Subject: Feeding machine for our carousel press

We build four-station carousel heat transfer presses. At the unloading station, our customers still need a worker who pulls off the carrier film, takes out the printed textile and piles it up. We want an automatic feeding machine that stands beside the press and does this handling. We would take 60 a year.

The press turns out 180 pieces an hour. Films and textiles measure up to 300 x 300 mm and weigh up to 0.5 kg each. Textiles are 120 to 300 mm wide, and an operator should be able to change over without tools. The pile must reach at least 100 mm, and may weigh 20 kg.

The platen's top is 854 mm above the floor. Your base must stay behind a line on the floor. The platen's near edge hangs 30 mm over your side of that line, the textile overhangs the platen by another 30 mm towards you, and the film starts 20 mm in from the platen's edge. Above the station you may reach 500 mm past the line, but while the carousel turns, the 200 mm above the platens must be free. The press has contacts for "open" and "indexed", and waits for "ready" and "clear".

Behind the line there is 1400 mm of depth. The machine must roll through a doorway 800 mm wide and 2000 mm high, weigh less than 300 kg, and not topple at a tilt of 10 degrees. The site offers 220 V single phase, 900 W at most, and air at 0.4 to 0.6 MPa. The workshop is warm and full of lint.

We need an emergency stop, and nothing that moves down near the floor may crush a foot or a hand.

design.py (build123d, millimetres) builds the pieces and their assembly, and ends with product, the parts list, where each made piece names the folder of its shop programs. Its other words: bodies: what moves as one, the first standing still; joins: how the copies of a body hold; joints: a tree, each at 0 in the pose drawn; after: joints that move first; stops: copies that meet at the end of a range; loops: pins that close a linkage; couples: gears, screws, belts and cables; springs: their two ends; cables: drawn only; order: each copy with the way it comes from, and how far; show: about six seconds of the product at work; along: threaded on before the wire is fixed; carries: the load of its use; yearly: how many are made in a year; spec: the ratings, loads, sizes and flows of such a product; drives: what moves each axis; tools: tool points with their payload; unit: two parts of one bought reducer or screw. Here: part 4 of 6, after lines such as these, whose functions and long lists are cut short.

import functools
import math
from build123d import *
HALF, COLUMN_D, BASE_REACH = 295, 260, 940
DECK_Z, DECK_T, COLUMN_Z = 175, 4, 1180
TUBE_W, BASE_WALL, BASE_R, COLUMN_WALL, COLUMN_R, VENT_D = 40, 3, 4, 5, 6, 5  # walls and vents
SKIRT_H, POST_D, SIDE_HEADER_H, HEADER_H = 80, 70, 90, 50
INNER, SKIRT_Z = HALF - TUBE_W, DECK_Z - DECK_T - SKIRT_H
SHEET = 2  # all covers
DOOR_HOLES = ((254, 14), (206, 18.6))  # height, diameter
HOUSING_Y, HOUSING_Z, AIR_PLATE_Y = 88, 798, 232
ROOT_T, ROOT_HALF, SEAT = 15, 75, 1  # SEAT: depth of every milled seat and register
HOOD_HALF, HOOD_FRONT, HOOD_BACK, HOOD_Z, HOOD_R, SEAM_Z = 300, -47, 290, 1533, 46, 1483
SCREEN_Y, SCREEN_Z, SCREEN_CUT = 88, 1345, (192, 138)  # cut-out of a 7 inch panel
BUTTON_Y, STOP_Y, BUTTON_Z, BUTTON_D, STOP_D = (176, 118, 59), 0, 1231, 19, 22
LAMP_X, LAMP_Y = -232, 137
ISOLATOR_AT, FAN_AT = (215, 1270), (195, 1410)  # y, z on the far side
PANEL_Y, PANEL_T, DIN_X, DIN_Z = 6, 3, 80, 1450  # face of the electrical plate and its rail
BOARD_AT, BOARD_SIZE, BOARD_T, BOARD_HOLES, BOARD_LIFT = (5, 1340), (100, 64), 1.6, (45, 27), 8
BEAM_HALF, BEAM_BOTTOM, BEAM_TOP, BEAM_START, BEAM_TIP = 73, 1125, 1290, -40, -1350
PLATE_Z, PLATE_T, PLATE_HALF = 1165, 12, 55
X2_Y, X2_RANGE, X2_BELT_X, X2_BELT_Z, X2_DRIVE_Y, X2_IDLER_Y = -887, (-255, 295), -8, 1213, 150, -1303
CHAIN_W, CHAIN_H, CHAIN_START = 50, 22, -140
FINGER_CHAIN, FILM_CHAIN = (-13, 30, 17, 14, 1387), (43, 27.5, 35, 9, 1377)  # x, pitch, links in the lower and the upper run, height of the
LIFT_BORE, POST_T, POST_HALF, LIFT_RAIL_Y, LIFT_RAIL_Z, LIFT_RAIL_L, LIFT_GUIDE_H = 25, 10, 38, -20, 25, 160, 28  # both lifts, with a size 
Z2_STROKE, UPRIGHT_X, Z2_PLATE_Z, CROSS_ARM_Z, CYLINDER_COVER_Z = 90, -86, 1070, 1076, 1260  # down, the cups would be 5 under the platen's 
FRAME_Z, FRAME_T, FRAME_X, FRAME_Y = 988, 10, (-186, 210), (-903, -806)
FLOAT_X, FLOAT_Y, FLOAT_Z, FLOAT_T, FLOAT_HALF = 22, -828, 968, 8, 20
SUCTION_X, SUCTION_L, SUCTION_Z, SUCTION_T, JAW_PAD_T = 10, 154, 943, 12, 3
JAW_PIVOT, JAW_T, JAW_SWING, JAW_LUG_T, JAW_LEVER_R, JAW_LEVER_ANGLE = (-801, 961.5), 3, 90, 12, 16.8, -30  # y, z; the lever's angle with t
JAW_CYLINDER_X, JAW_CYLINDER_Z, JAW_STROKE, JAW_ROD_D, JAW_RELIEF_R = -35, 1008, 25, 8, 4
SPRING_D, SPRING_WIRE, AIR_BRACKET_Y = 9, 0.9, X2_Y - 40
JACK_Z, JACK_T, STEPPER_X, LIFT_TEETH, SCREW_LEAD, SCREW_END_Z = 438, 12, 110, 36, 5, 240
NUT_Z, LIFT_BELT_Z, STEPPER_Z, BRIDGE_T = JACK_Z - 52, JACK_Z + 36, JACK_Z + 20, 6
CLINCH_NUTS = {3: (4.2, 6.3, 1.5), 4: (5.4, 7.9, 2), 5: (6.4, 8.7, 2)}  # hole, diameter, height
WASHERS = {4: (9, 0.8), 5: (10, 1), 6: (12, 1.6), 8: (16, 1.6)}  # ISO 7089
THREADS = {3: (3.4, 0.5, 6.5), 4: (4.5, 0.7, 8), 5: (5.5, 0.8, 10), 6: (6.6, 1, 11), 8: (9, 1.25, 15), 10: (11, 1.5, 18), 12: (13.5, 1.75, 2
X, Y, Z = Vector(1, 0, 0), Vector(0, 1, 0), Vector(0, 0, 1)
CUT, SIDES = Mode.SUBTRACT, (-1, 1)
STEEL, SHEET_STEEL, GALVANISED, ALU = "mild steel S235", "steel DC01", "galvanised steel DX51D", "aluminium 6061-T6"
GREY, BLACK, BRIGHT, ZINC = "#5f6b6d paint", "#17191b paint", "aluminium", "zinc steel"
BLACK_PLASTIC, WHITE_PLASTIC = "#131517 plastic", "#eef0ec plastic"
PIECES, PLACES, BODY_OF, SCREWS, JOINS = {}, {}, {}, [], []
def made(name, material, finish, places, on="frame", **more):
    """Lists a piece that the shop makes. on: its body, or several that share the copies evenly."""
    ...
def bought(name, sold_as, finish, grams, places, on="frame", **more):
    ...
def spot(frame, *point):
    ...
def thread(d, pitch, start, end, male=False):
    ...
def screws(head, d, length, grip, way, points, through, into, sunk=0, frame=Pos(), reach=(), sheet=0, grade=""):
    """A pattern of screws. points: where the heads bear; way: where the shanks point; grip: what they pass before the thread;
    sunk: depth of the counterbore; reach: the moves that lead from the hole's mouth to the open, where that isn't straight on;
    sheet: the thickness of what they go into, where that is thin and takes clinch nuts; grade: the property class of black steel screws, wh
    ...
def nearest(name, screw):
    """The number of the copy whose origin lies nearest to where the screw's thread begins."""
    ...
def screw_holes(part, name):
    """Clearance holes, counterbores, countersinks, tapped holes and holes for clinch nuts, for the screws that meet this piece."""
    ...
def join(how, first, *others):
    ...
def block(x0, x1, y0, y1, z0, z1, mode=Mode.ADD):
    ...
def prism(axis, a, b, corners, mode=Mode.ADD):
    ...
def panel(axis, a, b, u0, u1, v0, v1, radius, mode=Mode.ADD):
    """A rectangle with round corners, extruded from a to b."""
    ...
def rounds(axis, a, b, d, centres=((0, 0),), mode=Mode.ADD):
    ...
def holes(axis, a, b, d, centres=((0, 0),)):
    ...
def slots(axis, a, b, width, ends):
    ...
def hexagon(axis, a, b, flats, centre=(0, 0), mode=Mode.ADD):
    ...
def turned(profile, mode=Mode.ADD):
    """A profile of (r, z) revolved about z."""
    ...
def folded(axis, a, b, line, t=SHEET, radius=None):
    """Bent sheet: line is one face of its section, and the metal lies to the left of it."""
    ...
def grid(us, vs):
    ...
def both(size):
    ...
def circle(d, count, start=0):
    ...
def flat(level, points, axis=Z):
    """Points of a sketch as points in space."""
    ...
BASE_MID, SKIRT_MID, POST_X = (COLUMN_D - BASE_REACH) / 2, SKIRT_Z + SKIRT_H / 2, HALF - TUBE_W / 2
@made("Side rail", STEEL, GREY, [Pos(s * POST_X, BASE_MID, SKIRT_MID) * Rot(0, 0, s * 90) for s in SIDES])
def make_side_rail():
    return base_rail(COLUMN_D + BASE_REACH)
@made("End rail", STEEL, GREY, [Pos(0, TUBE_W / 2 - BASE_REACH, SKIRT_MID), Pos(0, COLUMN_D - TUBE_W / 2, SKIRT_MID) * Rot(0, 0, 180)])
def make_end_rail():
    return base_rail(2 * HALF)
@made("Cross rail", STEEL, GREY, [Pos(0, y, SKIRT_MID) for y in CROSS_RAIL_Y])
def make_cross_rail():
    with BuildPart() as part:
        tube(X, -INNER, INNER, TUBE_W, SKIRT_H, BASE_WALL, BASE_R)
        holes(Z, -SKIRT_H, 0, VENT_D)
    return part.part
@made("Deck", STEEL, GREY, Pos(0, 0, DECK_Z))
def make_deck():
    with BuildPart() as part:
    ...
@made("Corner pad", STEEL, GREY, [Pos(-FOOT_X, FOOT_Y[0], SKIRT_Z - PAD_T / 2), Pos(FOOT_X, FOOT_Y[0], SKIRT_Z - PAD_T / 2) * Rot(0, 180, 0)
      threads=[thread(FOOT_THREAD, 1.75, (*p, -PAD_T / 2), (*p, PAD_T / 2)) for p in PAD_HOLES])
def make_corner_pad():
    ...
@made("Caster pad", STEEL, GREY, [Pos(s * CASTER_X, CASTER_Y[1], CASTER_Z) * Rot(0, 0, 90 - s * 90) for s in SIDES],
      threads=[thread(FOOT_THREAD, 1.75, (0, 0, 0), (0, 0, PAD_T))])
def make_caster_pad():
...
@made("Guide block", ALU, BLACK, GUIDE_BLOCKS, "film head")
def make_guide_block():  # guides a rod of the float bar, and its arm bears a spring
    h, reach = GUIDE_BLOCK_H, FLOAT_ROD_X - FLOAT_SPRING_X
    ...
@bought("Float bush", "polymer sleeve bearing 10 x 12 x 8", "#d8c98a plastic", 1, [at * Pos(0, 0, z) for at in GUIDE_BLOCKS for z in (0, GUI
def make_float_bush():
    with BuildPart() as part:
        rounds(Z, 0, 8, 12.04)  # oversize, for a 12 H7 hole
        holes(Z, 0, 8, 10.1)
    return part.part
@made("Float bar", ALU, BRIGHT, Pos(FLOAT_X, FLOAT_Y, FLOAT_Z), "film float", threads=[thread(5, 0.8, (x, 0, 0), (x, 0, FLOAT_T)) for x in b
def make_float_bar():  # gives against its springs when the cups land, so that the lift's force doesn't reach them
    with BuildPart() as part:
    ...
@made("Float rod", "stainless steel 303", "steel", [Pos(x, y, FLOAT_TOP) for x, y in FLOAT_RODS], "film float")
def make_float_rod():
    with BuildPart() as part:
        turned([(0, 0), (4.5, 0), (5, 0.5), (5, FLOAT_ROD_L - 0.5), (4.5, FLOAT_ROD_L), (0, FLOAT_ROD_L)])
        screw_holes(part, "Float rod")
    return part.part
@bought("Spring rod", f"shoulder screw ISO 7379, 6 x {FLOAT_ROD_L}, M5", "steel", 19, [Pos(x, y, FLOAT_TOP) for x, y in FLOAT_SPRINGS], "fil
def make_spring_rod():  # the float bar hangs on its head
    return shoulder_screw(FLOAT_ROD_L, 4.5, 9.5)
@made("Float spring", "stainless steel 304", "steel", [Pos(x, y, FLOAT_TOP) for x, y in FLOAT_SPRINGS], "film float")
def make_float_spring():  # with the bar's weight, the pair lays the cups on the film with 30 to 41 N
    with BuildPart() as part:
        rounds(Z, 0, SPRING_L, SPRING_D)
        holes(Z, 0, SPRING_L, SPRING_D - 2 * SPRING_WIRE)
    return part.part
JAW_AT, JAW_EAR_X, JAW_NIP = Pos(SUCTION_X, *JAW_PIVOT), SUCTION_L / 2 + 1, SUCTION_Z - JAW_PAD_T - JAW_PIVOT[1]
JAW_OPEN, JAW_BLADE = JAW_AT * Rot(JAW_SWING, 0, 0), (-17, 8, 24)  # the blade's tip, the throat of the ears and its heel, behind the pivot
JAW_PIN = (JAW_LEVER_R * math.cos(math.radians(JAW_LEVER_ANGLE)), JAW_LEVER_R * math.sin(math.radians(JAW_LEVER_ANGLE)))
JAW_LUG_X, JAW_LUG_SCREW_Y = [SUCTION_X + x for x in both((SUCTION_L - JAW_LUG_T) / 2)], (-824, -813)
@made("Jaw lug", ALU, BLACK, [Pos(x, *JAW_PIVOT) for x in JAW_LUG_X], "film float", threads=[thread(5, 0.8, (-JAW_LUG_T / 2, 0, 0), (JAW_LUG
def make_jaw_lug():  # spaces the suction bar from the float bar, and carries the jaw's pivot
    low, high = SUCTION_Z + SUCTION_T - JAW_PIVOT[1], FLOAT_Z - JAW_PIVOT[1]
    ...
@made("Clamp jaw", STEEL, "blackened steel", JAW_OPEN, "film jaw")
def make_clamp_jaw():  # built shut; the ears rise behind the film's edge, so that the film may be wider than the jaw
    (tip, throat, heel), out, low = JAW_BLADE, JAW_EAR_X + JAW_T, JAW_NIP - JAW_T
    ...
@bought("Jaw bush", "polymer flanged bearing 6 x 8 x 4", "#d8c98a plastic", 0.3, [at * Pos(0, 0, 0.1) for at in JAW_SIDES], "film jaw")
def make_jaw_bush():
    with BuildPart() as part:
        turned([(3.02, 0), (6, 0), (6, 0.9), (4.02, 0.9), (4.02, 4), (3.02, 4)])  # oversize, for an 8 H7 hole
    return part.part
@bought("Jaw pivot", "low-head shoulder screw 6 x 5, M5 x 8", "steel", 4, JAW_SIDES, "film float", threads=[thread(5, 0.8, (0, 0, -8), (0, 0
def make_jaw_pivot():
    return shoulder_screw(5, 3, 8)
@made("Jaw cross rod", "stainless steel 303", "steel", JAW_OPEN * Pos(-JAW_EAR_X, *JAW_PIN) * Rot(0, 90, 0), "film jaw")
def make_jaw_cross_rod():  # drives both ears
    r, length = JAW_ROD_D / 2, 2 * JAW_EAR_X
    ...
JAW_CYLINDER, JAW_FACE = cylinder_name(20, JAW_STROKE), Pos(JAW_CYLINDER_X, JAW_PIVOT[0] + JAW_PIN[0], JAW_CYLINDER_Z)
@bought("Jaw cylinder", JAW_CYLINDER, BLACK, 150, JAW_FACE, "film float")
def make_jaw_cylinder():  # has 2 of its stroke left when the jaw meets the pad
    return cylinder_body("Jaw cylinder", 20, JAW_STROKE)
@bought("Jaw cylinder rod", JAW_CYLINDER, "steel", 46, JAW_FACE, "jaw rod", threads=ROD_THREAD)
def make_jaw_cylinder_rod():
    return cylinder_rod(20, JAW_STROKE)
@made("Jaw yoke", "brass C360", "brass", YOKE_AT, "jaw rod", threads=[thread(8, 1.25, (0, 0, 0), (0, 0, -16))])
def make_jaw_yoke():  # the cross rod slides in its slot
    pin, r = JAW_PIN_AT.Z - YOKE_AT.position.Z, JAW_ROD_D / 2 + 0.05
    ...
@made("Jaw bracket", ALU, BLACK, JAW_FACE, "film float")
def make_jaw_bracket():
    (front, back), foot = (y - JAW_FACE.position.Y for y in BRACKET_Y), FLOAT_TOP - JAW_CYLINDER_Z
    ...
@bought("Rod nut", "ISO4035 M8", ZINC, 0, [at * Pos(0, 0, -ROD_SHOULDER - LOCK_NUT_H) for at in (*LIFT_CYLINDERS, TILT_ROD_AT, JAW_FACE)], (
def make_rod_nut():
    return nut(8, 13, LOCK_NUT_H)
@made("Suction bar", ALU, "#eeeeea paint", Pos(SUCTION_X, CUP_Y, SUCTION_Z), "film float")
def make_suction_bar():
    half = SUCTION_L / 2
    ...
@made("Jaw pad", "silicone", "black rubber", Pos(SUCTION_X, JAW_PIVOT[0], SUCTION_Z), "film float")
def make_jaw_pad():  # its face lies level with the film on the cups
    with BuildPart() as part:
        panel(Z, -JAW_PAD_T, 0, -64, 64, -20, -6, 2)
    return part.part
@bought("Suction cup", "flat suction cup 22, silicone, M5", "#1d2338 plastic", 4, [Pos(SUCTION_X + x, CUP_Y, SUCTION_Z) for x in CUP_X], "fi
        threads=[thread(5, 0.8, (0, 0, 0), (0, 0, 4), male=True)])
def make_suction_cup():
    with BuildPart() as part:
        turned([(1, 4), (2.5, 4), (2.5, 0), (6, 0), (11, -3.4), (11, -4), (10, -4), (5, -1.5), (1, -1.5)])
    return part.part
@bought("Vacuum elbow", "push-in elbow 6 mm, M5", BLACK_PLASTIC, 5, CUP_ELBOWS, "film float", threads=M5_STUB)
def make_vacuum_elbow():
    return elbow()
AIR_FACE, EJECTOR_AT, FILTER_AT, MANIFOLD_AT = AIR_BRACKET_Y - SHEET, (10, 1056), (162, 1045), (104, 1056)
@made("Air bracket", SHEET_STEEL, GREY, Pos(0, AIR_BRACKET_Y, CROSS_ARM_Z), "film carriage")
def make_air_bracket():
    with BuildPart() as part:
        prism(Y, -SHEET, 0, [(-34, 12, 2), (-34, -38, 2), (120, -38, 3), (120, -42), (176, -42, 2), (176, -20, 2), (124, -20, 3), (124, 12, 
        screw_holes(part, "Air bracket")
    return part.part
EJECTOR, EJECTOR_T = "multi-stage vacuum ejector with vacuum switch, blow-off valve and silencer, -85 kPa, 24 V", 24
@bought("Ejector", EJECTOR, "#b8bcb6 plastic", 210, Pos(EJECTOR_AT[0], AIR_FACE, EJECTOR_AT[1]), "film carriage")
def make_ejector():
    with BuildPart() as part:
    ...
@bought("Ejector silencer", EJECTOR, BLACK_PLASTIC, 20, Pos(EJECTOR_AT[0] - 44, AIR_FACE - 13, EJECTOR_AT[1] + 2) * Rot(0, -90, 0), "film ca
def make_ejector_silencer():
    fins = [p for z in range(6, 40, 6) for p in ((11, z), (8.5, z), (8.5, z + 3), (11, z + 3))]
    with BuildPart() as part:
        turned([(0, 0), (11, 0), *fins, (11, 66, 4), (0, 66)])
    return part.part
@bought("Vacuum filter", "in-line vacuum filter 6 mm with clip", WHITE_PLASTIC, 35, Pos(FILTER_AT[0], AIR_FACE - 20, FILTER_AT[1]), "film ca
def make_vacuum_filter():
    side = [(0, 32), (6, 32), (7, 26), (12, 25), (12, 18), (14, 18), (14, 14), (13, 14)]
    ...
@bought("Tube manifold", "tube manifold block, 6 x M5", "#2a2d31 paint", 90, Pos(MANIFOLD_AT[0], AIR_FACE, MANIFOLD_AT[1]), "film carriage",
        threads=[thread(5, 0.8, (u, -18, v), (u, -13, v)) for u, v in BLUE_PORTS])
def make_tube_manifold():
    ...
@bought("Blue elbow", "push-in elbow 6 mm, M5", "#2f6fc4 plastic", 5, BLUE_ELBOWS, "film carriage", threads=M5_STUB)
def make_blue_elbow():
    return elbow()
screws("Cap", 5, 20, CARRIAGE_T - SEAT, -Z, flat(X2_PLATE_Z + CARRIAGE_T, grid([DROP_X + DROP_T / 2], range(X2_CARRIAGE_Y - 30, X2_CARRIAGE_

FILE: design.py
screws("Cap", 5, 25, CROSS_ARM_T - SEAT, Z, flat(CROSS_ARM_Z, grid([DROP_X + DROP_T / 2], (X2_Y - 25, X2_Y, X2_Y + 25))), "Cross arm", "Drop plate")
screws("Cap", 5, 25, CROSS_ARM_T - SEAT, Z, flat(CROSS_ARM_Z, grid([UPRIGHT_X + POST_T / 2], range(X2_Y - 30, X2_Y + 31, 20))), "Cross arm", "Upright")
screws("Cap", 3, 16, 7.5, X, flat(-7.5, grid([-24], both(5)), X), "Gap switch", "Drop plate", sunk=3.5, frame=GAP_SWITCH)
screws("Cap", 5, 25, CROSS_ARM_T, Z, flat(CROSS_ARM_Z, [(CHAIN_POST_AT[0] + x, CHAIN_POST_AT[1]) for x in both(5)]), "Cross arm", "Chain post")
screws("Button", 4, 12, CHAIN_BRACKET_T, -Z, flat(FILM_CHAIN[-1], [(CHAIN_POST_AT[0] + x, CHAIN_POST_AT[1]) for x in both(5)]), "Film chain bracket", "Chain post")
screws("Button", 4, 8, SHEET, Y, flat(X2_Y - UPRIGHT_HALF - SHEET, grid([UPRIGHT_X + POST_T / 2], (1196, 1208)), Y), "Cylinder cover", "Upright")
screws("Button", 4, 8, SHEET, -Z, [(UPRIGHT_X + POST_T / 2, X2_Y + 34, CYLINDER_COVER_Z)], "Cylinder cover", "Upright")
screws("Countersunk", 5, 20, LIFT_PLATE_T, -Z, flat(Z2_PLATE_Z, [(HANGER_AT[0] + x, HANGER_AT[1] - 4) for x in both(6)]), "Lift plate", "Head hanger")
screws("Cap", 6, 20, FRAME_T - SEAT, Z, flat(FRAME_Z, [(HANGER_AT[0] + x, HANGER_AT[1]) for x in both(6)]), "Head frame", "Head hanger")
screws("Button", 4, 8, SHEET, Y, flat(FRAME_Y[0] - SHEET, grid((-138, -37, 65), [FRAME_Z + FRAME_T / 2]), Y), "Head cover", "Head frame")
for at in GUIDE_BLOCKS:
    screws("Cap", 4, 16, 5.5, Z, flat(-5.5, [(-9.5, -7.5), (9.5, 7.5)]), "Head frame", "Guide block", sunk=4.5, frame=at)
screws("Countersunk", 5, 20, FLOAT_T, Z, flat(FLOAT_Z, FLOAT_RODS), "Float bar", "Float rod")
screws("Countersunk", 5, 20, FLOAT_T, Z, flat(FLOAT_Z, grid((JAW_CYLINDER_X - 7, JAW_CYLINDER_X + 7), [sum(BRACKET_Y) / 2])), "Float bar", "Jaw bracket")
screws("Cap", 4, 25, FLOAT_TOP - 4.5 - SUCTION_Z - SUCTION_T, -Z, flat(FLOAT_TOP - 4.5, grid(JAW_LUG_X, JAW_LUG_SCREW_Y)), ["Float bar", "Jaw lug"], "Suction bar", sunk=4.5)
screws("Cap", 5, 16, 8, Z, flat(-8, cylinder_holes(20)), "Jaw bracket", "Jaw cylinder", frame=JAW_FACE)
for s in SIDES:
    screws("Button", 4, 12, JAW_T, X * -s, [(s * (JAW_EAR_X + JAW_T), *JAW_PIN)], "Clamp jaw", "Jaw cross rod", frame=JAW_OPEN)
screws("Button", 4, 8, SHEET, Y, flat(AIR_FACE, grid((-20, 78), [CROSS_ARM_Z + CROSS_ARM_T / 2]), Y), "Air bracket", "Cross arm")
screws("Button", 4, 30, EJECTOR_T, Y, flat(AIR_FACE - EJECTOR_T, [(EJECTOR_AT[0] + x, EJECTOR_AT[1] + 11) for x in (-16, 30)], Y), "Ejector", "Air bracket", sheet=SHEET)
screws("Button", 4, 8, SHEET, -Y, flat(AIR_BRACKET_Y, [(FILTER_AT[0] + x, FILTER_AT[1]) for x in both(7)], Y), "Air bracket", "Vacuum filter")
screws("Button", 4, 8, SHEET, -Y, flat(AIR_BRACKET_Y, [(MANIFOLD_AT[0], MANIFOLD_AT[1] + z) for z in both(9)], Y), "Air bracket", "Tube manifold")


# ======================================================================= Hood and electrics

HOOD_INNER, FLANGE_Y = HOOD_HALF - SHEET, (HOOD_FRONT + SHEET, HOOD_BACK - SHEET)
FLANGE_SCREW_X, FLANGE_SCREW_Z, STRIP_SCREW_X = HOOD_HALF - 11, (1220, 1340, 1460), (-252, -112, 112, 252)
PRESS_SOCKET_AT, PRESS_SOCKET_D = (100, 1270), 16
STUD_X, STUD_Y, STUD_Z, STUD_D = 225, 50, 1240, 5  # earth studs of the hood and its two panels, flush outside
AIR_SLOTS = grid((-190, -95), range(60, 140, 14))


def hood_side(side):
    """Folded and cut to the hood's outline; the origin lies on its outer face, at the hood's lower edge."""
    (front, back), top, seam, bend = FLANGE_Y, HOOD_Z - COLUMN_Z, SEAM_Z - COLUMN_Z, 2 * SHEET
    lip = -side * 22
    folded(Z, SHEET + 0.5, seam - 15, [(lip, front), (0, front), (0, back), (lip, back)][::side])
    prism(X, 0, -side * SHEET, [(front + bend + 0.5, 0), (back - bend - 0.5, 0), (back - bend - 0.5, seam - 13), (back, seam - 13), (back, seam), (HOOD_BACK, seam), (HOOD_BACK, top, HOOD_R),
                                (HOOD_FRONT, top, HOOD_R), (HOOD_FRONT, seam), (front, seam), (front, seam - 13), (front + bend + 0.5, seam - 13)])


@made("Hood near side", SHEET_STEEL, GREY, Pos(-HOOD_HALF, 0, COLUMN_Z))
def make_hood_near_side():
    (w, h), z = SCREEN_CUT, SCREEN_Z - COLUMN_Z
    with BuildPart() as part:
        hood_side(-1)
        panel(X, 0, SHEET, SCREEN_Y - w / 2, SCREEN_Y + w / 2, z - h / 2, z + h / 2, 1, CUT)
        holes(X, 0, SHEET, BUTTON_D + 0.3, grid(BUTTON_Y, [BUTTON_Z - COLUMN_Z]))
        holes(X, 0, SHEET, STOP_D + 0.3, [(STOP_Y, BUTTON_Z - COLUMN_Z)])
        screw_holes(part, "Hood near side")
    return part.part


@made("Hood far side", SHEET_STEEL, GREY, Pos(HOOD_HALF, 0, COLUMN_Z))
def make_hood_far_side():
    y, z = FAN_AT[0], FAN_AT[1] - COLUMN_Z
    with BuildPart() as part:
        hood_side(1)
        slots(X, -SHEET, 0, 6, [((y - w, z + v), (y + w, z + v)) for v in range(-30, 31, 10) for w in [round(math.sqrt(35 ** 2 - v ** 2))]])
        for (u, v), d in ((ISOLATOR_AT, STOP_D), (PRESS_SOCKET_AT, PRESS_SOCKET_D)):
            holes(X, -SHEET, 0, d + 0.3, [(u, v - COLUMN_Z)])
        holes(X, -SHEET, 0, STUD_D, [(STUD_Y, STUD_Z - COLUMN_Z)])
        screw_holes(part, "Hood far side")
    return part.part


@made("Hood top", SHEET_STEEL, GREY, Pos(0, 0, HOOD_Z))
def make_hood_top():
    drop = SEAM_Z - HOOD_Z
    with BuildPart() as part:
        folded(X, -HOOD_INNER, HOOD_INNER, [(HOOD_BACK, drop), (HOOD_BACK, 0), (HOOD_FRONT, 0), (HOOD_FRONT, drop)], radius=HOOD_R - SHEET)
        holes(Z, -SHEET, 0, 14, [(LAMP_X, LAMP_Y)])
        screw_holes(part, "Hood top")
    return part.part


@made("Hood strip", SHEET_STEEL, GREY, [Pos(0, y, SEAM_Z) * Rot(0, 0, turn) for y, turn in zip(FLANGE_Y, (0, 180))])
def make_hood_strip():  # takes the panels' top screws
    with BuildPart() as part:
        block(26 - HOOD_HALF, HOOD_HALF - 26, 0, SHEET, -18, 4)
        screw_holes(part, "Hood strip")
    return part.part


@made("Hood floor", SHEET_STEEL, GREY, Pos(0, 0, COLUMN_Z))
def make_hood_floor():
    front, back = FLANGE_Y
    side = [(INNER - 5, COLUMN_D - TUBE_W + 4, 5), (INNER - 5, -4, 2), (ROOT_HALF + 3, -4), (ROOT_HALF + 3, front), (HOOD_INNER, front), (HOOD_INNER, back)]
    with BuildPart() as part:
        prism(Z, 0, SHEET, side + [(-u, *rest) for u, *rest in side[::-1]])
        screw_holes(part, "Hood floor")
    return part.part


@made("Hood front panel", SHEET_STEEL, GREY, Pos(0, HOOD_FRONT, COLUMN_Z))
def make_hood_front_panel():
    notch, top = BEAM_HALF + 3, SEAM_Z - COLUMN_Z - 0.5
    side = [(notch, BEAM_TOP - COLUMN_Z + 3, 3), (notch, 0), (HOOD_HALF, 0), (HOOD_HALF, top)]
    with BuildPart() as part:
        prism(Y, 0, SHEET, side + [(-u, *rest) for u, *rest in side[::-1]])
        holes(Y, 0, SHEET, 4.5, grid(STRIP_SCREW_X, [12]))
        holes(Y, 0, SHEET, STUD_D, [(STUD_X, STUD_Z - COLUMN_Z)])
        screw_holes(part, "Hood front panel")
    return part.part


@made("Hood rear panel", SHEET_STEEL, GREY, Pos(0, HOOD_BACK, COLUMN_Z))
def make_hood_rear_panel():
    with BuildPart() as part:
        block(-HOOD_HALF, HOOD_HALF, -SHEET, 0, 0, SEAM_Z - COLUMN_Z - 0.5)
        slots(Y, -SHEET, 0, 6, [((x - 35, z), (x + 35, z)) for x, z in AIR_SLOTS])  # air comes in
        holes(Y, -SHEET, 0, STUD_D, [(STUD_X, STUD_Z - COLUMN_Z)])
        screw_holes(part, "Hood rear panel")
    return part.part


@bought("Filter mat", "washable filter mat G3, 195 x 100 x 8, on hook tape", "#d9dad5 plastic", 4, Pos(0, HOOD_BACK - SHEET, COLUMN_Z), material="foam")
def make_filter_mat():  # keeps lint out of the hood
    (x0, z0), (x1, z1) = AIR_SLOTS[0], AIR_SLOTS[-1]
    with BuildPart() as part:
        panel(Y, -8, 0, x0 - 50, x1 + 50, z0 - 15, z1 + 15, 3)
    return part.part


@made("Electrical plate", GALVANISED, ZINC, Pos(0, PANEL_Y, COLUMN_Z))
def make_electrical_plate():
    t, half, notch = PANEL_T, INNER - 10, ROOT_HALF + 5
    with BuildPart() as part:
        folded(X, -half, half, [(-t, 325), (-t, 0), (32, 0)], t)
        prism(Y, -t, 32, [(-notch, 0), (notch, 0), (notch, 112, 10), (-notch, 112, 10)], CUT)  # the beam and the chains' cables pass
        holes(Y, -t, 0, 3, [(BOARD_AT[0] + u, BOARD_AT[1] - COLUMN_Z + v) for u, v in grid(both(BOARD_HOLES[0]), both(BOARD_HOLES[1]))])
        screw_holes(part, "Electrical plate")
    return part.part


SCREEN, SCREEN_AT = "7 inch touch panel, 24 V 0.3 A", Pos(-HOOD_HALF, SCREEN_Y, SCREEN_Z)
SCREEN_CLAMPS = [SCREEN_AT * Rot(turn, 0, 0) * Pos(SHEET, y, SCREEN_CUT[1] / 2 - 7) for turn in (0, 180) for y in both(60)]


@bought("Touch screen", SCREEN, "#4a5756 plastic", 600, SCREEN_AT)
def make_touch_screen():
    w, h = (size / 2 for size in SCREEN_CUT)
    with BuildPart() as part:
        panel(X, -7, 0, -100, 100, -73, 73, 2)
        panel(X, 0, 30, 0.5 - w, w - 0.5, 0.5 - h, h - 0.5, 2)
        block(-7, -6, -77, 77, -41, 48, CUT)
        for y, s in grid(both(60), SIDES):
            block(SHEET, 30, y - 8, y + 8, s * (h - 14), s * h, CUT)
        screw_holes(part, "Touch screen")
    return part.part


@bought("Screen clamp", "panel clamp 12 x 18 for a touch panel", ZINC, 6, SCREEN_CLAMPS)
def make_screen_clamp():
    with BuildPart() as part:
        panel(X, 0, 3, -6, 6, -6, 12, 1)
        screw_holes(part, "Screen clamp")
    return part.part


@bought("Screen glass", SCREEN, "#93a59c plastic", 28, SCREEN_AT * Pos(-6, 0, 0))
def make_screen_glass():
    with BuildPart() as part:
        block(-0.8, 0, -77, 77, -41, 48)
    return part.part


def on_side(side, y, z):
    """On the outer face of a side of the hood, with z pointing out."""
    return Pos(side * HOOD_HALF, y, z) * Rot(0, side * 90, 0)


BUTTONS, STOP_AT, ISOLATOR, PRESS_SOCKET = [on_side(-1, y, BUTTON_Z) for y in BUTTON_Y], on_side(-1, STOP_Y, BUTTON_Z), on_side(1, *ISOLATOR_AT), on_side(1, *PRESS_SOCKET_AT)
AIR_INLET, MAINS_INLET = (Pos(HALF, COLUMN_D / 2, z) * Rot(0, 90, 0) for z, _ in DOOR_HOLES)
BEHIND = Pos(0, 0, -SHEET - 4)


def neck(d, pitch):
    return [thread(d, pitch, (0, 0, 0), (0, 0, -12), male=True)]


def ring(d, pitch):
    return [thread(d, pitch, (0, 0, 0), (0, 0, 4))]


@bought("Push button", "metal push button 19 mm, 24 V 2 A (start, pause, reset)", "chrome", 25, BUTTONS, threads=neck(BUTTON_D, 1))
def make_push_button():
    with BuildPart() as part:
        turned([(0, 2.6), (7.5, 2.6), (7.5, 1), (8.2, 1), (8.2, 2.6), (10, 2.6), (12, 0.6), (12, 0), (BUTTON_D / 2, 0), (BUTTON_D / 2, -18), (8, -18), (8, -34), (0, -34)])
    return part.part


@bought("Button nut", "panel nut M19 x 1", "chrome", 4, [b * BEHIND for b in BUTTONS], threads=ring(BUTTON_D, 1))
def make_button_nut():
    return nut(BUTTON_D, 23, 4)


STOP = "emergency stop button 22 mm, mushroom, two NC contacts 24 V 3 A"


@bought("Stop button", STOP, "chrome", 55, STOP_AT, threads=neck(STOP_D, 1))
def make_stop_button():
    with BuildPart() as part:
        turned([(0, 11), (9, 11), (9, 7), (12.5, 7), (12.5, 0), (STOP_D / 2, 0), (STOP_D / 2, -16), (10, -16), (10, -40), (0, -40)])
    return part.part


@bought("Stop button head", STOP, "#a3121c plastic", 12, STOP_AT * Pos(0, 0, 11))
def make_stop_button_head():
    with BuildPart() as part:
        turned([(0, 0), (12, 0), (15, 3), (15, 12, 4), (0, 14)])
        holes(Z, 2, 15, 5, circle(33, 10))
    return part.part


@bought("Switch nut", "panel nut M22 x 1", "chrome", 5, [at * BEHIND for at in (STOP_AT, ISOLATOR)], threads=ring(STOP_D, 1))
def make_switch_nut():
    return nut(STOP_D, 27, 4)


@bought("Mains isolator", "rotary isolator switch 2 pole, 250 V 20 A, with earth terminal, 22 mm fixing", "#b3261c plastic", 90, ISOLATOR, threads=neck(STOP_D, 1))
def make_mains_isolator():
    with BuildPart() as part:
        panel(Z, 0, 6, -24, 24, -24, 24, 4)
        panel(Z, 6, 22, -18, 18, -5, 5, 3)
        turned([(0, 0), (STOP_D / 2, 0), (STOP_D / 2, -14), (10.5, -14), (10.5, -48), (0, -48)])
    return part.part


def socket(d, behind):
    with BuildPart() as part:
        turned([(0, 2), (d / 2 - 2, 2), (d / 2 - 2, 9), (d / 2, 9), (d / 2, 2.5), (d / 2 + 2.5, 2.5), (d / 2 + 2.5, 0), (d / 2, 0), (d / 2, -behind), (0, -behind)])
    return part.part


@bought("Press socket", "keyed round socket GX16, 8 pole, for the press handshake", "chrome", 12, PRESS_SOCKET, threads=neck(PRESS_SOCKET_D, 1))
def make_press_socket():
    return socket(PRESS_SOCKET_D, 16)


@bought("Socket nut", "panel nut M16 x 1", "chrome", 3, PRESS_SOCKET * BEHIND, threads=ring(PRESS_SOCKET_D, 1))
def make_socket_nut():
    return nut(PRESS_SOCKET_D, 19, 4)


@bought("Mains inlet", "keyed mains inlet socket, 3 pole, 250 V 10 A, M18", "chrome", 20, MAINS_INLET, threads=neck(18, 1))
def make_mains_inlet():
    return socket(18, 20)


@bought("Inlet nut", "panel nut M18 x 1", "chrome", 4, MAINS_INLET * BEHIND, threads=ring(18, 1))
def make_inlet_nut():
    return nut(18, 22, 4)


@bought("Inlet boot", "insulating boot for an M18 inlet", "black rubber", 5, MAINS_INLET, material="rubber")
def make_inlet_boot():  # covers the live terminals, stretched by 6 percent over the inlet's thread
    with BuildPart() as part:
        turned([(8.5, -8), (11, -8), (11, -38, 2), (7, -38), (7, -36), (8.5, -36)])
    return part.part


AIR_THREAD = (13.16, 1.337)  # G1/4 to ISO 228


@bought("Air inlet", "bulkhead fitting G1/4 for 8 mm tube", "chrome", 18, AIR_INLET, threads=neck(*AIR_THREAD))
def make_air_inlet():
    return socket(AIR_THREAD[0], 24)


@bought("Air inlet nut", "panel nut G1/4", "chrome", 3, AIR_INLET * BEHIND, threads=ring(*AIR_THREAD))
def make_air_inlet_nut():
    return nut(AIR_THREAD[0], 18, 4)


LAMP, LAMP_AT = "three-colour LED signal lamp with buzzer on a folding foot, 24 V 3 W", Pos(LAMP_X, LAMP_Y, HOOD_Z)


@bought("Lamp foot", LAMP, WHITE_PLASTIC, 70, LAMP_AT)
def make_lamp_foot():
    with BuildPart() as part:
        turned([(5, -4), (6.8, -4), (6.8, 0), (38, 0), (38, 6, 2), (16, 6), (13, 14), (13, 16), (5, 16)])  # its collar lines the hole for the lead
        block(0.5, 13, -10, 10, 14, 40)
        rounds(X, -14, 14, 42, [(0, 46)])  # the knuckle that lets it fold for shipping
        holes(X, -14, -11, 13, [(0, 46)])
        hexagon(X, -13.5, -11, 8, (0, 46))
        rounds(Z, 60, 91, 20)
        screw_holes(part, "Lamp foot")
    return part.part


@bought("Lamp stem", LAMP, BRIGHT, 10, LAMP_AT * Pos(0, 0, 91))
def make_lamp_stem():
    with BuildPart() as part:
        rounds(Z, 0, 23, 15)
    return part.part


@bought("Lamp body", LAMP, WHITE_PLASTIC, 60, LAMP_AT * Pos(0, 0, 114))
def make_lamp_body():
    with BuildPart() as part:
        turned([(0, 0), (18, 0, 2), (24, 42), (24, 56), (0, 56)])
    return part.part


@bought("Lamp lens", LAMP, "#dde5e4 plastic", 40, LAMP_AT * Pos(0, 0, 170))
def make_lamp_lens():
    with BuildPart() as part:
        turned([(0, 0), (23, 0), (22.5, 77, 3), (0, 77)])
    return part.part


@bought("Hood fan", "fan 80 x 80 x 25, 24 V 2 W", BLACK_PLASTIC, 85, on_side(1, *FAN_AT) * Pos(0, 0, -SHEET))
def make_hood_fan():
    with BuildPart() as part:
        panel(Z, -25, 0, -40, 40, -40, 40, 4)
        holes(Z, -25, 0, 76)
        rounds(Z, -25, -3, 32)
        with PolarLocations(0, 7):
            with Locations(Pos(26.5, 0, -14) * Rot(40, 0, 0)):
                Box(23, 16, 1.2)
        screw_holes(part, "Hood fan")
    return part.part


def drive_case(name, w, h, d):
    """A drive in book form on the electrical plate, with its heat sink, two fixing tabs and three plugs."""
    with BuildPart() as part:
        panel(Y, 0, d, -w / 2, w / 2, -h / 2, h / 2, 2)
        block(-w / 2 + 4, w / 2 - 4, 0, 4, -h / 2 - 14, h / 2 + 14)
        for y in range(12, int(d) - 30, 10):
            block(w / 2 - 8, w / 2, y, y + 5, -h / 2, h / 2, CUT)
        for z in (-h / 3, 0, h / 3):
            block(-8, 8, d, d + 14, z - h / 9, z + h / 9)
        screw_holes(part, name)
    return part.part


SERVO_DRIVE_X, STEPPER_DRIVE_X, DRIVE_Z, FILTER_X = (-215, -165), -115, 1390, 175


@bought("Servo drive", "servo drive 220 V, 200 W, 1.6 A, 5.8 A peak, pulse input, limit and quick-stop inputs, alarm output, safe torque off", "#2b2e33 plastic", 850, [Pos(x, PANEL_Y, DRIVE_Z) for x in SERVO_DRIVE_X])
def make_servo_drive():
    return drive_case("Servo drive", 42, 150, 135)


@bought("Stepper drive", "closed-loop stepper drive 24 V, 5 A, with brake output", "#2b2e33 plastic", 300, Pos(STEPPER_DRIVE_X, PANEL_Y, DRIVE_Z))
def make_stepper_drive():
    return drive_case("Stepper drive", 34, 104, 76)


@bought("Mains filter", "mains filter 250 V 10 A", ZINC, 220, Pos(FILTER_X, PANEL_Y, 1335))
def make_mains_filter():
    with BuildPart() as part:
        panel(Y, 0, 36, -32, 32, -25, 25, 4)
        block(-46, 46, 0, 2, -10, 10)
        screw_holes(part, "Mains filter")
    return part.part


FUSES_AT = Pos(92, PANEL_Y, 1335)


@bought("Fuse block", "six-way blade fuse block 24 V: 7.5 A stepper, 2 A each for PLC, screen, valves, stop circuit, and sensors with fan", BLACK_PLASTIC, 90, FUSES_AT)
def make_fuse_block():
    with BuildPart() as part:
        panel(Y, 0, 30, -24, 24, -36, 36, 3)
        block(-8, 8, 0, 3, -48, 48)
        for k in range(6):
            block(-10, 10, 30, 36, 11 * k - 30, 11 * k - 25)
        screw_holes(part, "Fuse block")
    return part.part


DIN_HALF = 162


@bought("DIN rail", "top-hat rail 35 x 7.5 x 324, EN 60715", ZINC, 110, Pos(DIN_X, PANEL_Y, DIN_Z))
def make_din_rail():
    side = [(0, 13.5), (6.5, 13.5), (6.5, 17.5), (7.5, 17.5), (7.5, 12.5), (1, 12.5)]
    with BuildPart() as part:
        prism(X, -DIN_HALF, DIN_HALF, side + [(u, -v) for u, v in side[::-1]])
        screw_holes(part, "DIN rail")
    return part.part


DIN_DEVICES = {  # x, width, height, depth
    "PLC": (-25, 110, 90, 78), "Power supply": (58, 48, 100, 115), "Safety relay": (97, 22.5, 98, 112),
    "Contactor": (134, 45, 78, 88), "Circuit breaker": (177, 36, 84, 72), "Terminal block": (218, 40, 62, 50)}
DIN_AT = {name: Pos(x, PANEL_Y, DIN_Z) for name, (x, *_) in DIN_DEVICES.items()}


def din_case(name):
    """A device that snaps behind the lips of the 35 mm rail, with a step for its terminals above and below"""
    _, w, h, d = DIN_DEVICES[name]
    catch = [(7.5, 15.5), (20, 15.5), (20, 17.5), (6.5, 17.5), (6.5, 16.9), (6, 16.9), (4, 17.8), (4, 19), (20, 19), (20, 21), (2, 21)]
    side, count = [*catch, (2, h / 2), (d - 22, h / 2), (d - 22, h / 2 - 16), (d, h / 2 - 16)], int(w / 14 - 0.5)
    with BuildPart() as part:
        prism(X, -w / 2, w / 2, side + [(u, -v) for u, v in side[::-1]])
        holes(Y, d - 25, d - 22, 4, grid([7 * k for k in range(-count, count + 1)], both(h / 2 - 8)))
    return part.part


@bought("PLC", "PLC 24 V, 32 inputs, 24 NPN transistor outputs 0.5 A, 3 pulse outputs", "#3b4046 plastic", 520, DIN_AT["PLC"])
def make_plc():
    return din_case("PLC")

@bought("Power supply", "DIN rail power supply 220 V to 24 V, 10 A, fused output", ZINC, 750, DIN_AT["Power supply"])
def make_power_supply():
    return din_case("Power supply")


@bought("Safety relay", "safety relay 24 V, two two-channel inputs, 2 instant and 2 delayed outputs (0.3 s), contactor feedback, manual reset", "#e0b81e plastic", 190, DIN_AT["Safety relay"])
def make_safety_relay():
    return din_case("Safety relay")


@bought("Contactor", "contactor 3 pole 12 A with NC mirror contact, coil 24 V with suppressor", "#d5d6d2 plastic", 340, DIN_AT["Contactor"])
def make_contactor():
    return din_case("Contactor")


@bought("Circuit breaker", "circuit breaker 2 pole C10, 10 A", WHITE_PLASTIC, 220, DIN_AT["Circuit breaker"])
def make_circuit_breaker():
    return din_case("Circuit breaker")


@bought("Terminal block", "terminal block set 24 A for 24 V, 0 V and protective earth, bonded to the rail", "#9a9d99 plastic", 90, DIN_AT["Terminal block"])
def make_terminal_block():
    return din_case("Terminal block")


EARTH_AT, DOOR_EARTH_AT = Pos(180, 205, PLATE_Z), Pos(INNER - SHEET, COLUMN_D - POST_D + 10, 320) * Rot(0, -90, 0)
STUDS = [Plane(at, x_dir=Z, z_dir=way).location for at, way in (((HOOD_INNER, STUD_Y, STUD_Z), -X), ((STUD_X, FLANGE_Y[0], STUD_Z), Y), ((STUD_X, FLANGE_Y[1], STUD_Z), -Y))]
EARTHS, STAR_T, TAG_T = [EARTH_AT, DOOR_EARTH_AT, *STUDS], 0.6, 1
EARTH_GRIP = STAR_T + TAG_T


@bought("Toothed washer", "serrated lock washer DIN 6798 A, 5.3", ZINC, 0.3, EARTHS)
def make_toothed_washer():  # on masked spots of the frame, the far door, the hood and its two panels
    with BuildPart() as part:
        rounds(Z, 0, STAR_T, 10)
        holes(Z, 0, STAR_T, 5.3)
        holes(Z, 0, STAR_T, 1.4, circle(10, 10))
    return part.part


@bought("Earth lug", "ring terminal M5 for the earth wire, 2.5 mm2", "copper", 2, [at * Pos(0, 0, STAR_T) for at in EARTHS])
def make_earth_lug():
    with BuildPart() as part:
        rounds(Z, 0, TAG_T, 11)
        block(0, 18, -2.5, 2.5, 0, TAG_T)
        rounds(X, 10, 18, 5, [(0, 2.8)])
        holes(Z, 0, TAG_T, 5.3)
    return part.part


@bought("Earth stud", "STUD M5x12", ZINC, 0, [at * Pos(0, 0, -SHEET) for at in STUDS])
def make_earth_stud():
    with BuildPart() as part:
        rounds(Z, 0, 12, STUD_D)
    return part.part


@bought("Earth nut", "ISO4032 M5", ZINC, 0, [at * Pos(0, 0, EARTH_GRIP) for at in STUDS])
def make_earth_nut():
    return nut(STUD_D, 8, 4.7)


BOARD = Pos(BOARD_AT[0], PANEL_Y + BOARD_LIFT, BOARD_AT[1]) * Rot(-90, 0, 0)
BOARD_SOCKETS = ((-31, -24), (0, -24), (0, 24))  # supply, PLC side, press side
BOARD_POSTS = grid(both(BOARD_HOLES[0]), both(BOARD_HOLES[1]))


@made("Interface board", "FR4", "green", BOARD)
def make_interface_board():  # carries the handshake with the press
    w, h = (size / 2 for size in BOARD_SIZE)
    with BuildPart() as part:
        block(-w, w, -h, h, 0, BOARD_T)
        holes(Z, 0, BOARD_T, 3.2, BOARD_POSTS)
    return part.part


@bought("Board spacer", "hexagon spacer M3 x 8, male to female", "brass", 2, [BOARD * Pos(u, v, -BOARD_LIFT) for u, v in BOARD_POSTS], threads=[thread(3, 0.5, (0, 0, 0), (0, 0, -5), male=True)])
def make_board_spacer():
    with BuildPart() as part:
        hexagon(Z, 0, BOARD_LIFT, 5.5)
        rounds(Z, -5, 0, 3)
        screw_holes(part, "Board spacer")
    return part.part


REGULATOR_AT, VALVES_AT, FINGER_REGULATOR_AT = (205, 925), (90, 610), (-150, 960)  # x, z on the air plate, and the valves' inside the inner housing
VALVES = Pos(VALVES_AT[0], HOUSING_Y + SHEET, VALVES_AT[1]) * Rot(0, 0, 180)


@bought("Air service unit", "filter-regulator G1/4, 0.4 to 0.6 MPa, with shut-off, pressure switch and 24 V dump valve", "#8d9392 plastic", 520, Pos(REGULATOR_AT[0], AIR_PLATE_Y, REGULATOR_AT[1]))
def make_air_service_unit():
    with BuildPart() as part:
        panel(Y, -78, 0, -24, 24, -20, 20, 3)
        with BuildPart(mode=Mode.PRIVATE) as bowl:
            turned([(0, 58), (13, 58, 2), (15, 20), (17, -20), (17, -85, 10), (4, -90), (4, -104), (0, -104)])
        add(Pos(0, -56, 0) * bowl.part)
        rounds(Y, -92, -78, 34)  # gauge
        screw_holes(part, "Air service unit")
    return part.part


@bought("Valve manifold", "six-station solenoid valve manifold, five 5/2 and one 5/3 closed centre, 24 V 1 W a coil, with multi-pin plug", "#9fa4a6 plastic", 900, VALVES)
def make_valve_manifold():  # faces the back panel
    with BuildPart() as part:
        panel(Y, -24, 0, -75, 75, -30, 30, 2)
        for k in range(6):
            block(20 * k - 59, 20 * k - 41, -52, -24, -70, 35)
            rounds(Z, 30, 44, 10, [(20 * k - 50, -12)])
        screw_holes(part, "Valve manifold")
    return part.part


@bought("Finger regulator", "precision regulator 0.05 to 0.12 MPa with gauge", "#9fa4a6 plastic", 180, Pos(FINGER_REGULATOR_AT[0], AIR_PLATE_Y, FINGER_REGULATOR_AT[1]))
def make_finger_regulator():  # in the open recess, behind the near post
    with BuildPart() as part:
        panel(Y, -42, 0, -20, 20, -20, 20, 3)
        rounds(Z, 20, 62, 28, [(0, -22)])
        rounds(Y, -55, -42, 30)
        screw_holes(part, "Finger regulator")
    return part.part


for name, y, way in (("Hood front panel", HOOD_FRONT, Y), ("Hood rear panel", HOOD_BACK, -Y)):
    for s, side in zip(SIDES, ("near", "far")):
        screws("Button", 5, 8, SHEET, way, flat(y, grid([s * FLANGE_SCREW_X], FLANGE_SCREW_Z), Y), name, f"Hood {side} side", sheet=SHEET)
    screws("Button", 5, 8, SHEET, way, flat(y, grid(STRIP_SCREW_X, [SEAM_Z - 8]), Y), name, "Hood strip", sheet=SHEET)
for s in SIDES:
    screws("Button", 5, 10, COLUMN_WALL, Z, flat(COLUMN_Z - COLUMN_WALL, grid([s * POST_X], (COLUMN_D / 2 - 35, COLUMN_D / 2 + 30))), "Side header", "Hood floor", sheet=SHEET,
           reach=[Z * -100, X * (-s * 42), Y * -400])
screws("Button", 5, 10, COLUMN_WALL, Z, flat(COLUMN_Z - COLUMN_WALL, grid(both(150), [COLUMN_D - TUBE_W / 2])), "Rear header", "Hood floor", sheet=SHEET, reach=[Z * -60, Y * 200])
screws("Button", 5, 8, PANEL_T, -Z, flat(COLUMN_Z + PANEL_T, grid([s * (INNER - FRONT_HEADER_L / 2) + x for s in SIDES for x in both(55)], [PANEL_Y + 20])), "Electrical plate", "Front header")
for at in SCREEN_CLAMPS:
    screws("Button", 3, 6, 3, -X, [(3, 0, 0)], "Screen clamp", "Touch screen", frame=at, reach=[X * 70, Y * 350])
screws("Button", 5, 10, EARTH_GRIP, -Z, [(0, 0, EARTH_GRIP)], ["Earth lug", "Toothed washer"], "Root plate", frame=EARTH_AT)
screws("Button", 5, 10, EARTH_GRIP + SHEET, -Z, [(0, 0, EARTH_GRIP)], ["Earth lug", "Toothed washer", "Side door"], "Far rear post", frame=DOOR_EARTH_AT, reach=[Y * 200])
screws("Button", 4, 12, 6, -Z, flat(6, circle(60, 4, 45)), "Lamp foot", "Hood top", frame=LAMP_AT, sheet=SHEET)
screws("Button", 4, 12, SHEET, -Z, flat(0, grid(*[both(35.75)] * 2)), "Hood far side", "Hood fan", frame=on_side(1, *FAN_AT))
screws("Button", 4, 12, 4, -Y, flat(PANEL_Y + 4, grid(SERVO_DRIVE_X, (DRIVE_Z - 83, DRIVE_Z + 83)), Y), "Servo drive", "Electrical plate", sheet=PANEL_T)
screws("Button", 4, 12, 4, -Y, flat(PANEL_Y + 4, grid([STEPPER_DRIVE_X], (DRIVE_Z - 60, DRIVE_Z + 60)), Y), "Stepper drive", "Electrical plate", sheet=PANEL_T)
screws("Button", 4, 8, 2, -Y, flat(PANEL_Y + 2, grid((FILTER_X - 40, FILTER_X + 40), [1335]), Y), "Mains filter", "Electrical plate", sheet=PANEL_T)
screws("Button", 4, 8, 1, -Y, flat(PANEL_Y + 1, grid((DIN_X - 140, DIN_X, DIN_X + 140), [DIN_Z]), Y), "DIN rail", "Electrical plate", sheet=PANEL_T)
screws("Button", 4, 10, 3, -Y, flat(3, grid([0], both(42)), Y), "Fuse block", "Electrical plate", frame=FUSES_AT, sheet=PANEL_T)
screws("Cap", 4, 30, 24, Y, flat(-24, grid(both(68), both(20)), Y), "Valve manifold", "Inner housing", frame=VALVES, sheet=SHEET)
screws("Button", 3, 6, BOARD_T, -Z, flat(BOARD_T, BOARD_POSTS), "Interface board", "Board spacer", frame=BOARD)
for name, (x, z), pattern in (("Air service unit", REGULATOR_AT, grid(both(14), [0])), ("Finger regulator", FINGER_REGULATOR_AT, grid(both(12), [0]))):
    screws("Button", 4, 8, SHEET, -Y, flat(AIR_PLATE_Y + SHEET, [(x + u, z + v) for u, v in pattern], Y), "Air plate", name)


# ======================================================================= Screws as pieces; all are set with medium thread lock

STANDARDS = {"Cap": "ISO4762", "Button": "ISO7380", "Countersunk": "ISO10642"}
CAP_HEADS = {3: (5.5, 2.5), 4: (7, 3), 5: (8.5, 4), 6: (10, 5), 8: (13, 6), 10: (16, 8)}  # head, socket
BUTTON_HEADS = {3: (5.7, 2), 4: (7.6, 2.5), 5: (9.5, 3), 6: (10.5, 4)}

def copy_at(name, facts, place):
    PIECES.setdefault(name, facts)
    PLACES.setdefault(name, []).append(place)
    return f"{name}-{len(PLACES[name])}"


CLINCHED = {}  # each sheet's nuts, with the side that they are pressed in from
for s in SCREWS:
    d, size = s["d"], f"M{s['d']}x{s['nominal']}"
    if s["host"]:
        host = f"{s['host']}-{nearest(s['host'], s)}"
        clinch = copy_at(s["into"], {"bought": f"CLINCH M{d}", "finish": ZINC}, Plane(s["at"] + s["way"] * s["grip"], z_dir=s["way"]).location)
        CLINCHED.setdefault(host, []).append((clinch, s["way"]))
        BODY_OF[clinch] = BODY_OF[host]
        join("press", host, clinch)
    sold_as = {"bought": f"{STANDARDS[s['head']]} {size} {s['grade']}".strip()} if s["head"] in STANDARDS else {
        "bought": f"socket cap screw {size} with captive washer", "threads": [thread(d, THREADS[d][1], (0, 0, 0), (0, 0, -s["length"]), male=True)]}
    s["copy"] = copy_at(s["name"], {**sold_as, "finish": "blackened steel" if s["grade"] else "stainless steel"}, Plane(s["at"], z_dir=-s["way"]).location)
    s["needs"] = {f"{n}-{nearest(n, s)}" for n in (*s["through"], s["into"])}
    BODY_OF[s["copy"]] = BODY_OF[f"{s['into']}-{nearest(s['into'], s)}"]


@functools.cache
def make_clinch_nut(d):
    hole, outside, height = CLINCH_NUTS[d]
    with BuildPart() as part:
        turned([(d / 2, -0.9), (hole / 2, -0.9), (hole / 2, 0), (outside / 2, 0), (outside / 2, height), (d / 2, height)])
    return part.part


@functools.cache
def make_screw(head, d, length):
    washer, t = WASHERS[d] if head == "Washer" else (0, 0)
    r, tip = d / 2, [(d / 2, t + 0.5 - length), (d / 2 - 0.5, t - length), (0, t - length)]
    rim, key = (CAP_HEADS if head in ("Cap", "Washer") else BUTTON_HEADS)[d]
    top = {"Cap": d, "Washer": d + t, "Button": 0.55 * d, "Countersunk": 0}[head]
    with BuildPart() as part:
        if head == "Cap":
            turned([(0, top), (0.45 * rim, top), (rim / 2, 0.9 * d), (rim / 2, 0), (r, 0), *tip])
        elif head == "Washer":
            turned([(0, top), (0.45 * rim, top), (rim / 2, t + 0.9 * d), (rim / 2, t), (washer / 2, t), (washer / 2, 0), (r, 0), *tip])
        elif head == "Button":
            turned([(0, top), (0.42 * d, top), (0.4 * rim, 0.6 * top), (rim / 2, 0.15 * top), (rim / 2, 0), (r, 0), *tip])
        else:
            turned([(0, 0), (1.12 * d, 0), (r, r - 1.12 * d), *tip])
        hexagon(Z, top - 0.4 * d, top, key, mode=CUT)
    return part.part


# ======================================================================= Cables and air tubes

CABLES = []
LEAD, GREY_LEAD, EARTH, WHITE_TUBE, CLEAR_TUBE, BLACK_TUBE = "black rubber", "#9a9fa0 plastic", "#7fae2e plastic", WHITE_PLASTIC, "#c9cfc6 plastic", BLACK_PLASTIC


def cable(d, finish, *way, bend=0):
    """A cable along corners that are rounded off. A body's name among them: the corners after it ride on that body."""
    body, corners = "frame", []
    for item in way:
        if isinstance(item, str):
            body = item
        else:
            corners.append((body, Vector(item)))
    legs = [q - p for (_, p), (_, q) in zip(corners, corners[1:])]
    room = [leg.length * (0.9 if k in (0, len(legs) - 1) else 0.47) for k, leg in enumerate(legs)]
    points = [(*corners[0], legs[0])]
    for (body, p), a, b, *free in zip(corners[1:], legs, legs[1:], room, room[1:]):
        reach = min(bend or 5 * d, *free)
        points += [(body, p - a.normalized() * reach, a), (body, p + b.normalized() * reach, b)]
    points.append((*corners[-1], legs[-1]))
    CABLES.append({"d": d, "finish": finish, "through": [[body, [round(v, 1) for v in p], [round(v, 3) for v in leg.normalized()]] for body, p, leg in points]})


def terminal(name, k, side):
    """Terminal k of a rail device, counted from its middle, in the upper (1) or the lower (-1) row."""
    x, _, h, d = DIN_DEVICES[name]
    return Vector(x + 7 * k, PANEL_Y + d - 22, DIN_Z + side * (h / 2 - 8))


def plug(k, row):
    """A plug of servo drive 0 or 1, or of the stepper drive (2): supply and pulses (1), encoder (0), motor (-1)."""
    x, h, d = (SERVO_DRIVE_X[k], 150, 135) if k < 2 else (STEPPER_DRIVE_X, 104, 76)
    return Vector(x, PANEL_Y + d + 14, DRIVE_Z + row * h / 3)


def into(point, y):
    """The last two corners of a cable that comes from the wiring lane at y."""
    return Vector(point.X, y, point.Z), point


def wire(d, finish, a, b, y):
    cable(d, finish, *into(a, y)[::-1], *into(b, y))


def port(at, *points):
    """The last corners before a fitting, given in its own frame."""
    return [spot(at, *p) for p in points]


FREE_PORTS = [spot(at, u, v, 0) for at in ENTRY_AT for u, v in ENTRY_PORTS]


def riser(x, y):
    """From the recess up through the nearest free port of the cable entry plates."""
    at = min(FREE_PORTS, key=lambda p: math.hypot(p.X - x, p.Y - y))
    FREE_PORTS.remove(at)
    return (at.X, at.Y, PLATE_Z - 60), (at.X, at.Y, COLUMN_Z + 85)


def lug(k):
    return port(EARTHS[k], (18, 0, STAR_T + 2.8), (40, 0, STAR_T + 2.8))


def to_head(k, lane):
    """From the hood along the beam and through cable chain k, at a distance from its middle."""
    (x, pitch, lower, *run), z = (FINGER_CHAIN, FILM_CHAIN)[k], BEAM_TOP - 20
    pins = [(x + lane, CHAIN_START + u, BEAM_TOP + v) for u, v in chain_pins(pitch, lower, *run)]
    x = min(max(x + lane, -30), 54)
    return [(x, 58, z), (x, CHAIN_START + 75, z), (x, CHAIN_START + 22, pins[0][2]), pins[0], CARRIAGES[k], *pins[lower:lower + 6], pins[-2]]


def down_far_side(k, lane, x, y, z):
    """Out of the chain's moving end, round to the far side and down."""
    start, end, top = (FINGER_CHAIN, FILM_CHAIN)[k][0] + lane, CHAIN_END_Y[k], CHAIN_BRACKET_Z[k] + CHAIN_BRACKET_T + CHAIN_H / 2
    return [(start, end + 50 - lane, top), (x, y, top - 45), (x, y, z)]


FILTER_IN, FILTER_OUT = (Vector(FILTER_X + x, PANEL_Y + 36, 1335) for x in (20, -20))
BOARD_PLUGS = [spot(BOARD, u, v, 12) for u, v in BOARD_SOCKETS]

# Mains
cable(8, LEAD, *port(MAINS_INLET, (0, 0, -20), (0, 0, -65)), (235, 110, 300), (CLIP_X, MAINS_Y, 380), (CLIP_X, MAINS_Y, 1020), *riser(216, 108), (205, ISOLATOR_AT[0], 1270), spot(ISOLATOR, 0, 0, -48))
cable(6, LEAD, *port(ISOLATOR, (0, 10.5, -30), (0, 45, -30)), (235, 170, 1380), *into(terminal("Circuit breaker", 0, -1), 110))
wire(6, LEAD, terminal("Circuit breaker", 0, 1), FILTER_IN, 150)
wire(4, LEAD, FILTER_OUT + Z * 10, terminal("Power supply", 2, -1), 150)
wire(5, LEAD, FILTER_OUT - Z * 10, terminal("Contactor", 0, -1), 120)
for k in (0, 1):
    wire(5, LEAD, terminal("Contactor", 1 - k, 1), plug(k, 1) + Z * 8, 205 - 12 * k)
cable(3.5, EARTH, *lug(0), (238, 190, 1215), (238, 70, 1290), *into(terminal("Terminal block", 2, -1), 70))
cable(3.5, EARTH, *lug(1), (215, 195, 365), (200, 180, 300), *port(MAINS_INLET, (0, 4, -75), (0, 4, -20)))
cable(3.5, EARTH, *port(ISOLATOR, (0, -10.5, -30), (0, -35, -30)), (252, 250, 1400), *into(terminal("Terminal block", 2, 1), 130))
for k, way in ((2, [(270, 60, 1340)]), (3, [(270, -20, 1330), (275, 75, 1360)]), (4, [(250, 230, 1330), (245, 130, 1340)])):  # the panels' leads are long enough to lay them aside
    cable(3.5, EARTH, *lug(k), *way, *into(terminal("Terminal block", k - 3, -1), 80 + 6 * k))

# 24 V and signals
FUSE_WAYS = [spot(FUSES_AT, 17, 30, 11 * k - 27.5) for k in range(6)]
wire(4, LEAD, terminal("Power supply", 1, -1), spot(FUSES_AT, -17, 30, 0), 125)
wire(4, LEAD, terminal("Power supply", 2, 1), terminal("Terminal block", -2, 1), 140)
for way, (name, k, side, y) in zip(FUSE_WAYS, (("Contactor", 2, -1, 130), ("PLC", 7, 1, 170), ("Safety relay", 1, 1, 150), *(("Terminal block", k, 1, 160 + 6 * k) for k in (-1, 0, 1)))):
    wire(4 if name == "Contactor" else 3, LEAD, way, terminal(name, k, side), y)
wire(4, LEAD, terminal("Contactor", -1, 1), plug(2, 1) + Z * 6, 180)
wire(5, LEAD, terminal("Safety relay", 1, -1), terminal("Contactor", -2, -1), 135)  # coil and mirror contact
wire(3, LEAD, terminal("Safety relay", -1, 1), terminal("PLC", 6, 1), 145)
for k in range(3):
    wire(5, GREY_LEAD, terminal("PLC", k - 7, 1), plug(k, 1) - Z * 6, (185, 178, 125)[k])  # pulses, limits and alarm
    wire(4, LEAD, terminal("Safety relay", 0, 1) + X * 2 * (k - 1), plug(k, 1) + X * 5, (222, 214, 192)[k])  # quick stop, then safe torque off
cable(5, LEAD, *port(STOP_AT, (0, 0, -40), (0, 0, -48)), (-252, 60, 1250), (-150, 215, 1280), *into(terminal("Safety relay", -1, -1), 215))
for k, at in enumerate(BUTTONS):
    cable(3, LEAD, *port(at, (0, 0, -34), (0, 0, -55 - 5 * k)), (-200, 190 + 5 * k, 1290), *into(terminal("PLC", k - 7, -1) if k < 2 else terminal("Safety relay", 0, -1) - X * 3, 190 + 5 * k))
cable(5, LEAD, *port(SCREEN_AT, (30, 60, -30), (55, 60, -30)), (-245, 230, 1315), *into(terminal("PLC", -4, 1), 230))
cable(5, LEAD, *port(LAMP_AT, (0, 0, 14), (0, 0, -26)), *into(terminal("PLC", -3, 1), 160))
cable(3, LEAD, *port(on_side(1, *FAN_AT), (0, -38, -27), (0, -38, -45)), *into(terminal("Terminal block", 1, 1) - Z * 4, 110))
wire(3, LEAD, terminal("Terminal block", -2, -1), BOARD_PLUGS[0], 165)
wire(5, GREY_LEAD, terminal("PLC", 7, -1), BOARD_PLUGS[1], 110)
cable(5, GREY_LEAD, *into(BOARD_PLUGS[2], 80)[::-1], (225, 80, 1300), *port(PRESS_SOCKET, (0, 0, -55), (0, 0, -16)))

# Motors: power and encoder; the spare length of the finger motor's pair lies coiled on the inner housing
for row, at, d in ((-1, (0, 42, -51), 7), (0, (0, 40, -89), 6)):
    out, turn = Vector(at) + Y * 35, 8 * row
    coil = [(-105 + (72 + turn) * u, 152 + (48 + turn) * v, HOUSING_Z + 5 + 0.9 * k) for k, (u, v) in enumerate(circle(2, 8, 90) * 2 + circle(2, 8, 90)[:2])]
    cable(d, LEAD, *port(MOTORS[0], at, out), (-85 + turn, 175, 945), (-100 + turn, 175, 870), (-60, 205 + turn, 835), *coil[::-1], (-200 + turn, 195, 830), (-210 + turn, 170, 900),
          *riser(-200 + 2 * turn, 108), (-225 + turn, 200, 1275), *into(plug(0, row), 200), bend=45)
    cable(d, LEAD, *port(MOTORS[1], at, out + Y * 10), (60, 240 + turn, 1285), *into(plug(1, row), 240 + turn))
    x = 196 + 1.5 * turn
    cable(d, LEAD, (STEPPER_X - 5 - turn, 38, STEPPER_Z - 65), (STEPPER_X - 5 - turn, 74, STEPPER_Z - 65 - turn), (x, 74, 440), (x, 74, 700), (x - 18 - turn, 76, 810), (x - 10, 108, 840), *riser(x, 108),
          (x - 60, 130, 1285), *into(plug(2, row), 135 + turn))

# Home and limit switches, stack sensor
for k, at in enumerate(SWITCHES):
    (x, y, z), n = at.position, k % 3
    if k < 3:
        way = [(-11, y, z - 4), (-40, y, z - 4), *([(-45, -175 - 8 * n, z - 4)] if n else []), (-66, -200 - 8 * n if n else y + 20, z - 4), (-64, -200 - 8 * n if n else y + 40, 1198 + 4 * n), (-60, 75, 1198 + 4 * n)]
    elif k < 6:
        way = [(-11, y, z + 4), (-50, y, z + 4), (-52, y + 40, 1212 + 4 * n), (-52, 75, 1212 + 4 * n)]
    else:
        way = [(x - 14, y - 4, z), (-236 - 4 * n, y - 4, z), (-236 - 4 * n, y - 4, 1060), *riser(-216, 64), (-150, 104 + 4 * n, 1288), (-80, 104 + 4 * n, 1292)]
    cable(3, LEAD, *way, *into(terminal("PLC", k - 4, -1), 100 + 4 * k))
cable(4, LEAD, "table", *port(TRIP_SWITCH, (13, 3, -12), (75, 3, -12)), (90, -60, 600), (150, 45, 600), "frame", (200, 58, 450), (236, 76, 560), (236, 78, 1060), *riser(216, 64), (150, 140, 1290),
      *into(terminal("Safety relay", -1, -1) + X * 3, 165), bend=30)  # hangs in a loop for the table's stroke
cable(3, GREY_LEAD, *port(STACK_AT, (0, 0, -16), (0, 0, -22)), *port(TAG_AT, (0, 0, 24), (0, 0, -24)), (-271, -10, 620), (-263, -8, 528), (-248, -8, 440), (-215, -6, 415), (-235, 78, 380), (-248, 80, 440), (-248, 80, 1060),
      *riser(-195, 95), (-150, 145, 1290), *into(terminal("PLC", 5, -1), 145), bend=25)

# Valves, and the air from the inlet to them
VALVE_PORTS = [spot(VALVES, 50 - 20 * k, -12, 44) for k in range(6)]
SERVICE = Pos(REGULATOR_AT[0], AIR_PLATE_Y - 56, REGULATOR_AT[1])
cable(8, BLACK_TUBE, *port(AIR_INLET, (0, 0, -24), (0, 0, -60)), (240, 150, 330), (CLIP_X, AIR_Y, 410), (CLIP_X, AIR_Y, REGULATOR_AT[1]), spot(SERVICE, 24, 0, 0))
cable(8, BLACK_TUBE, *port(SERVICE, (-24, 0, 0), (-62, 0, 0)), (160, 200, 840), (212, 200, 740), *port(VALVES, (-122, -12, -12), (-75, -12, -12)))
FINGER_AIR = Pos(FINGER_REGULATOR_AT[0], AIR_PLATE_Y - 10, FINGER_REGULATOR_AT[1])
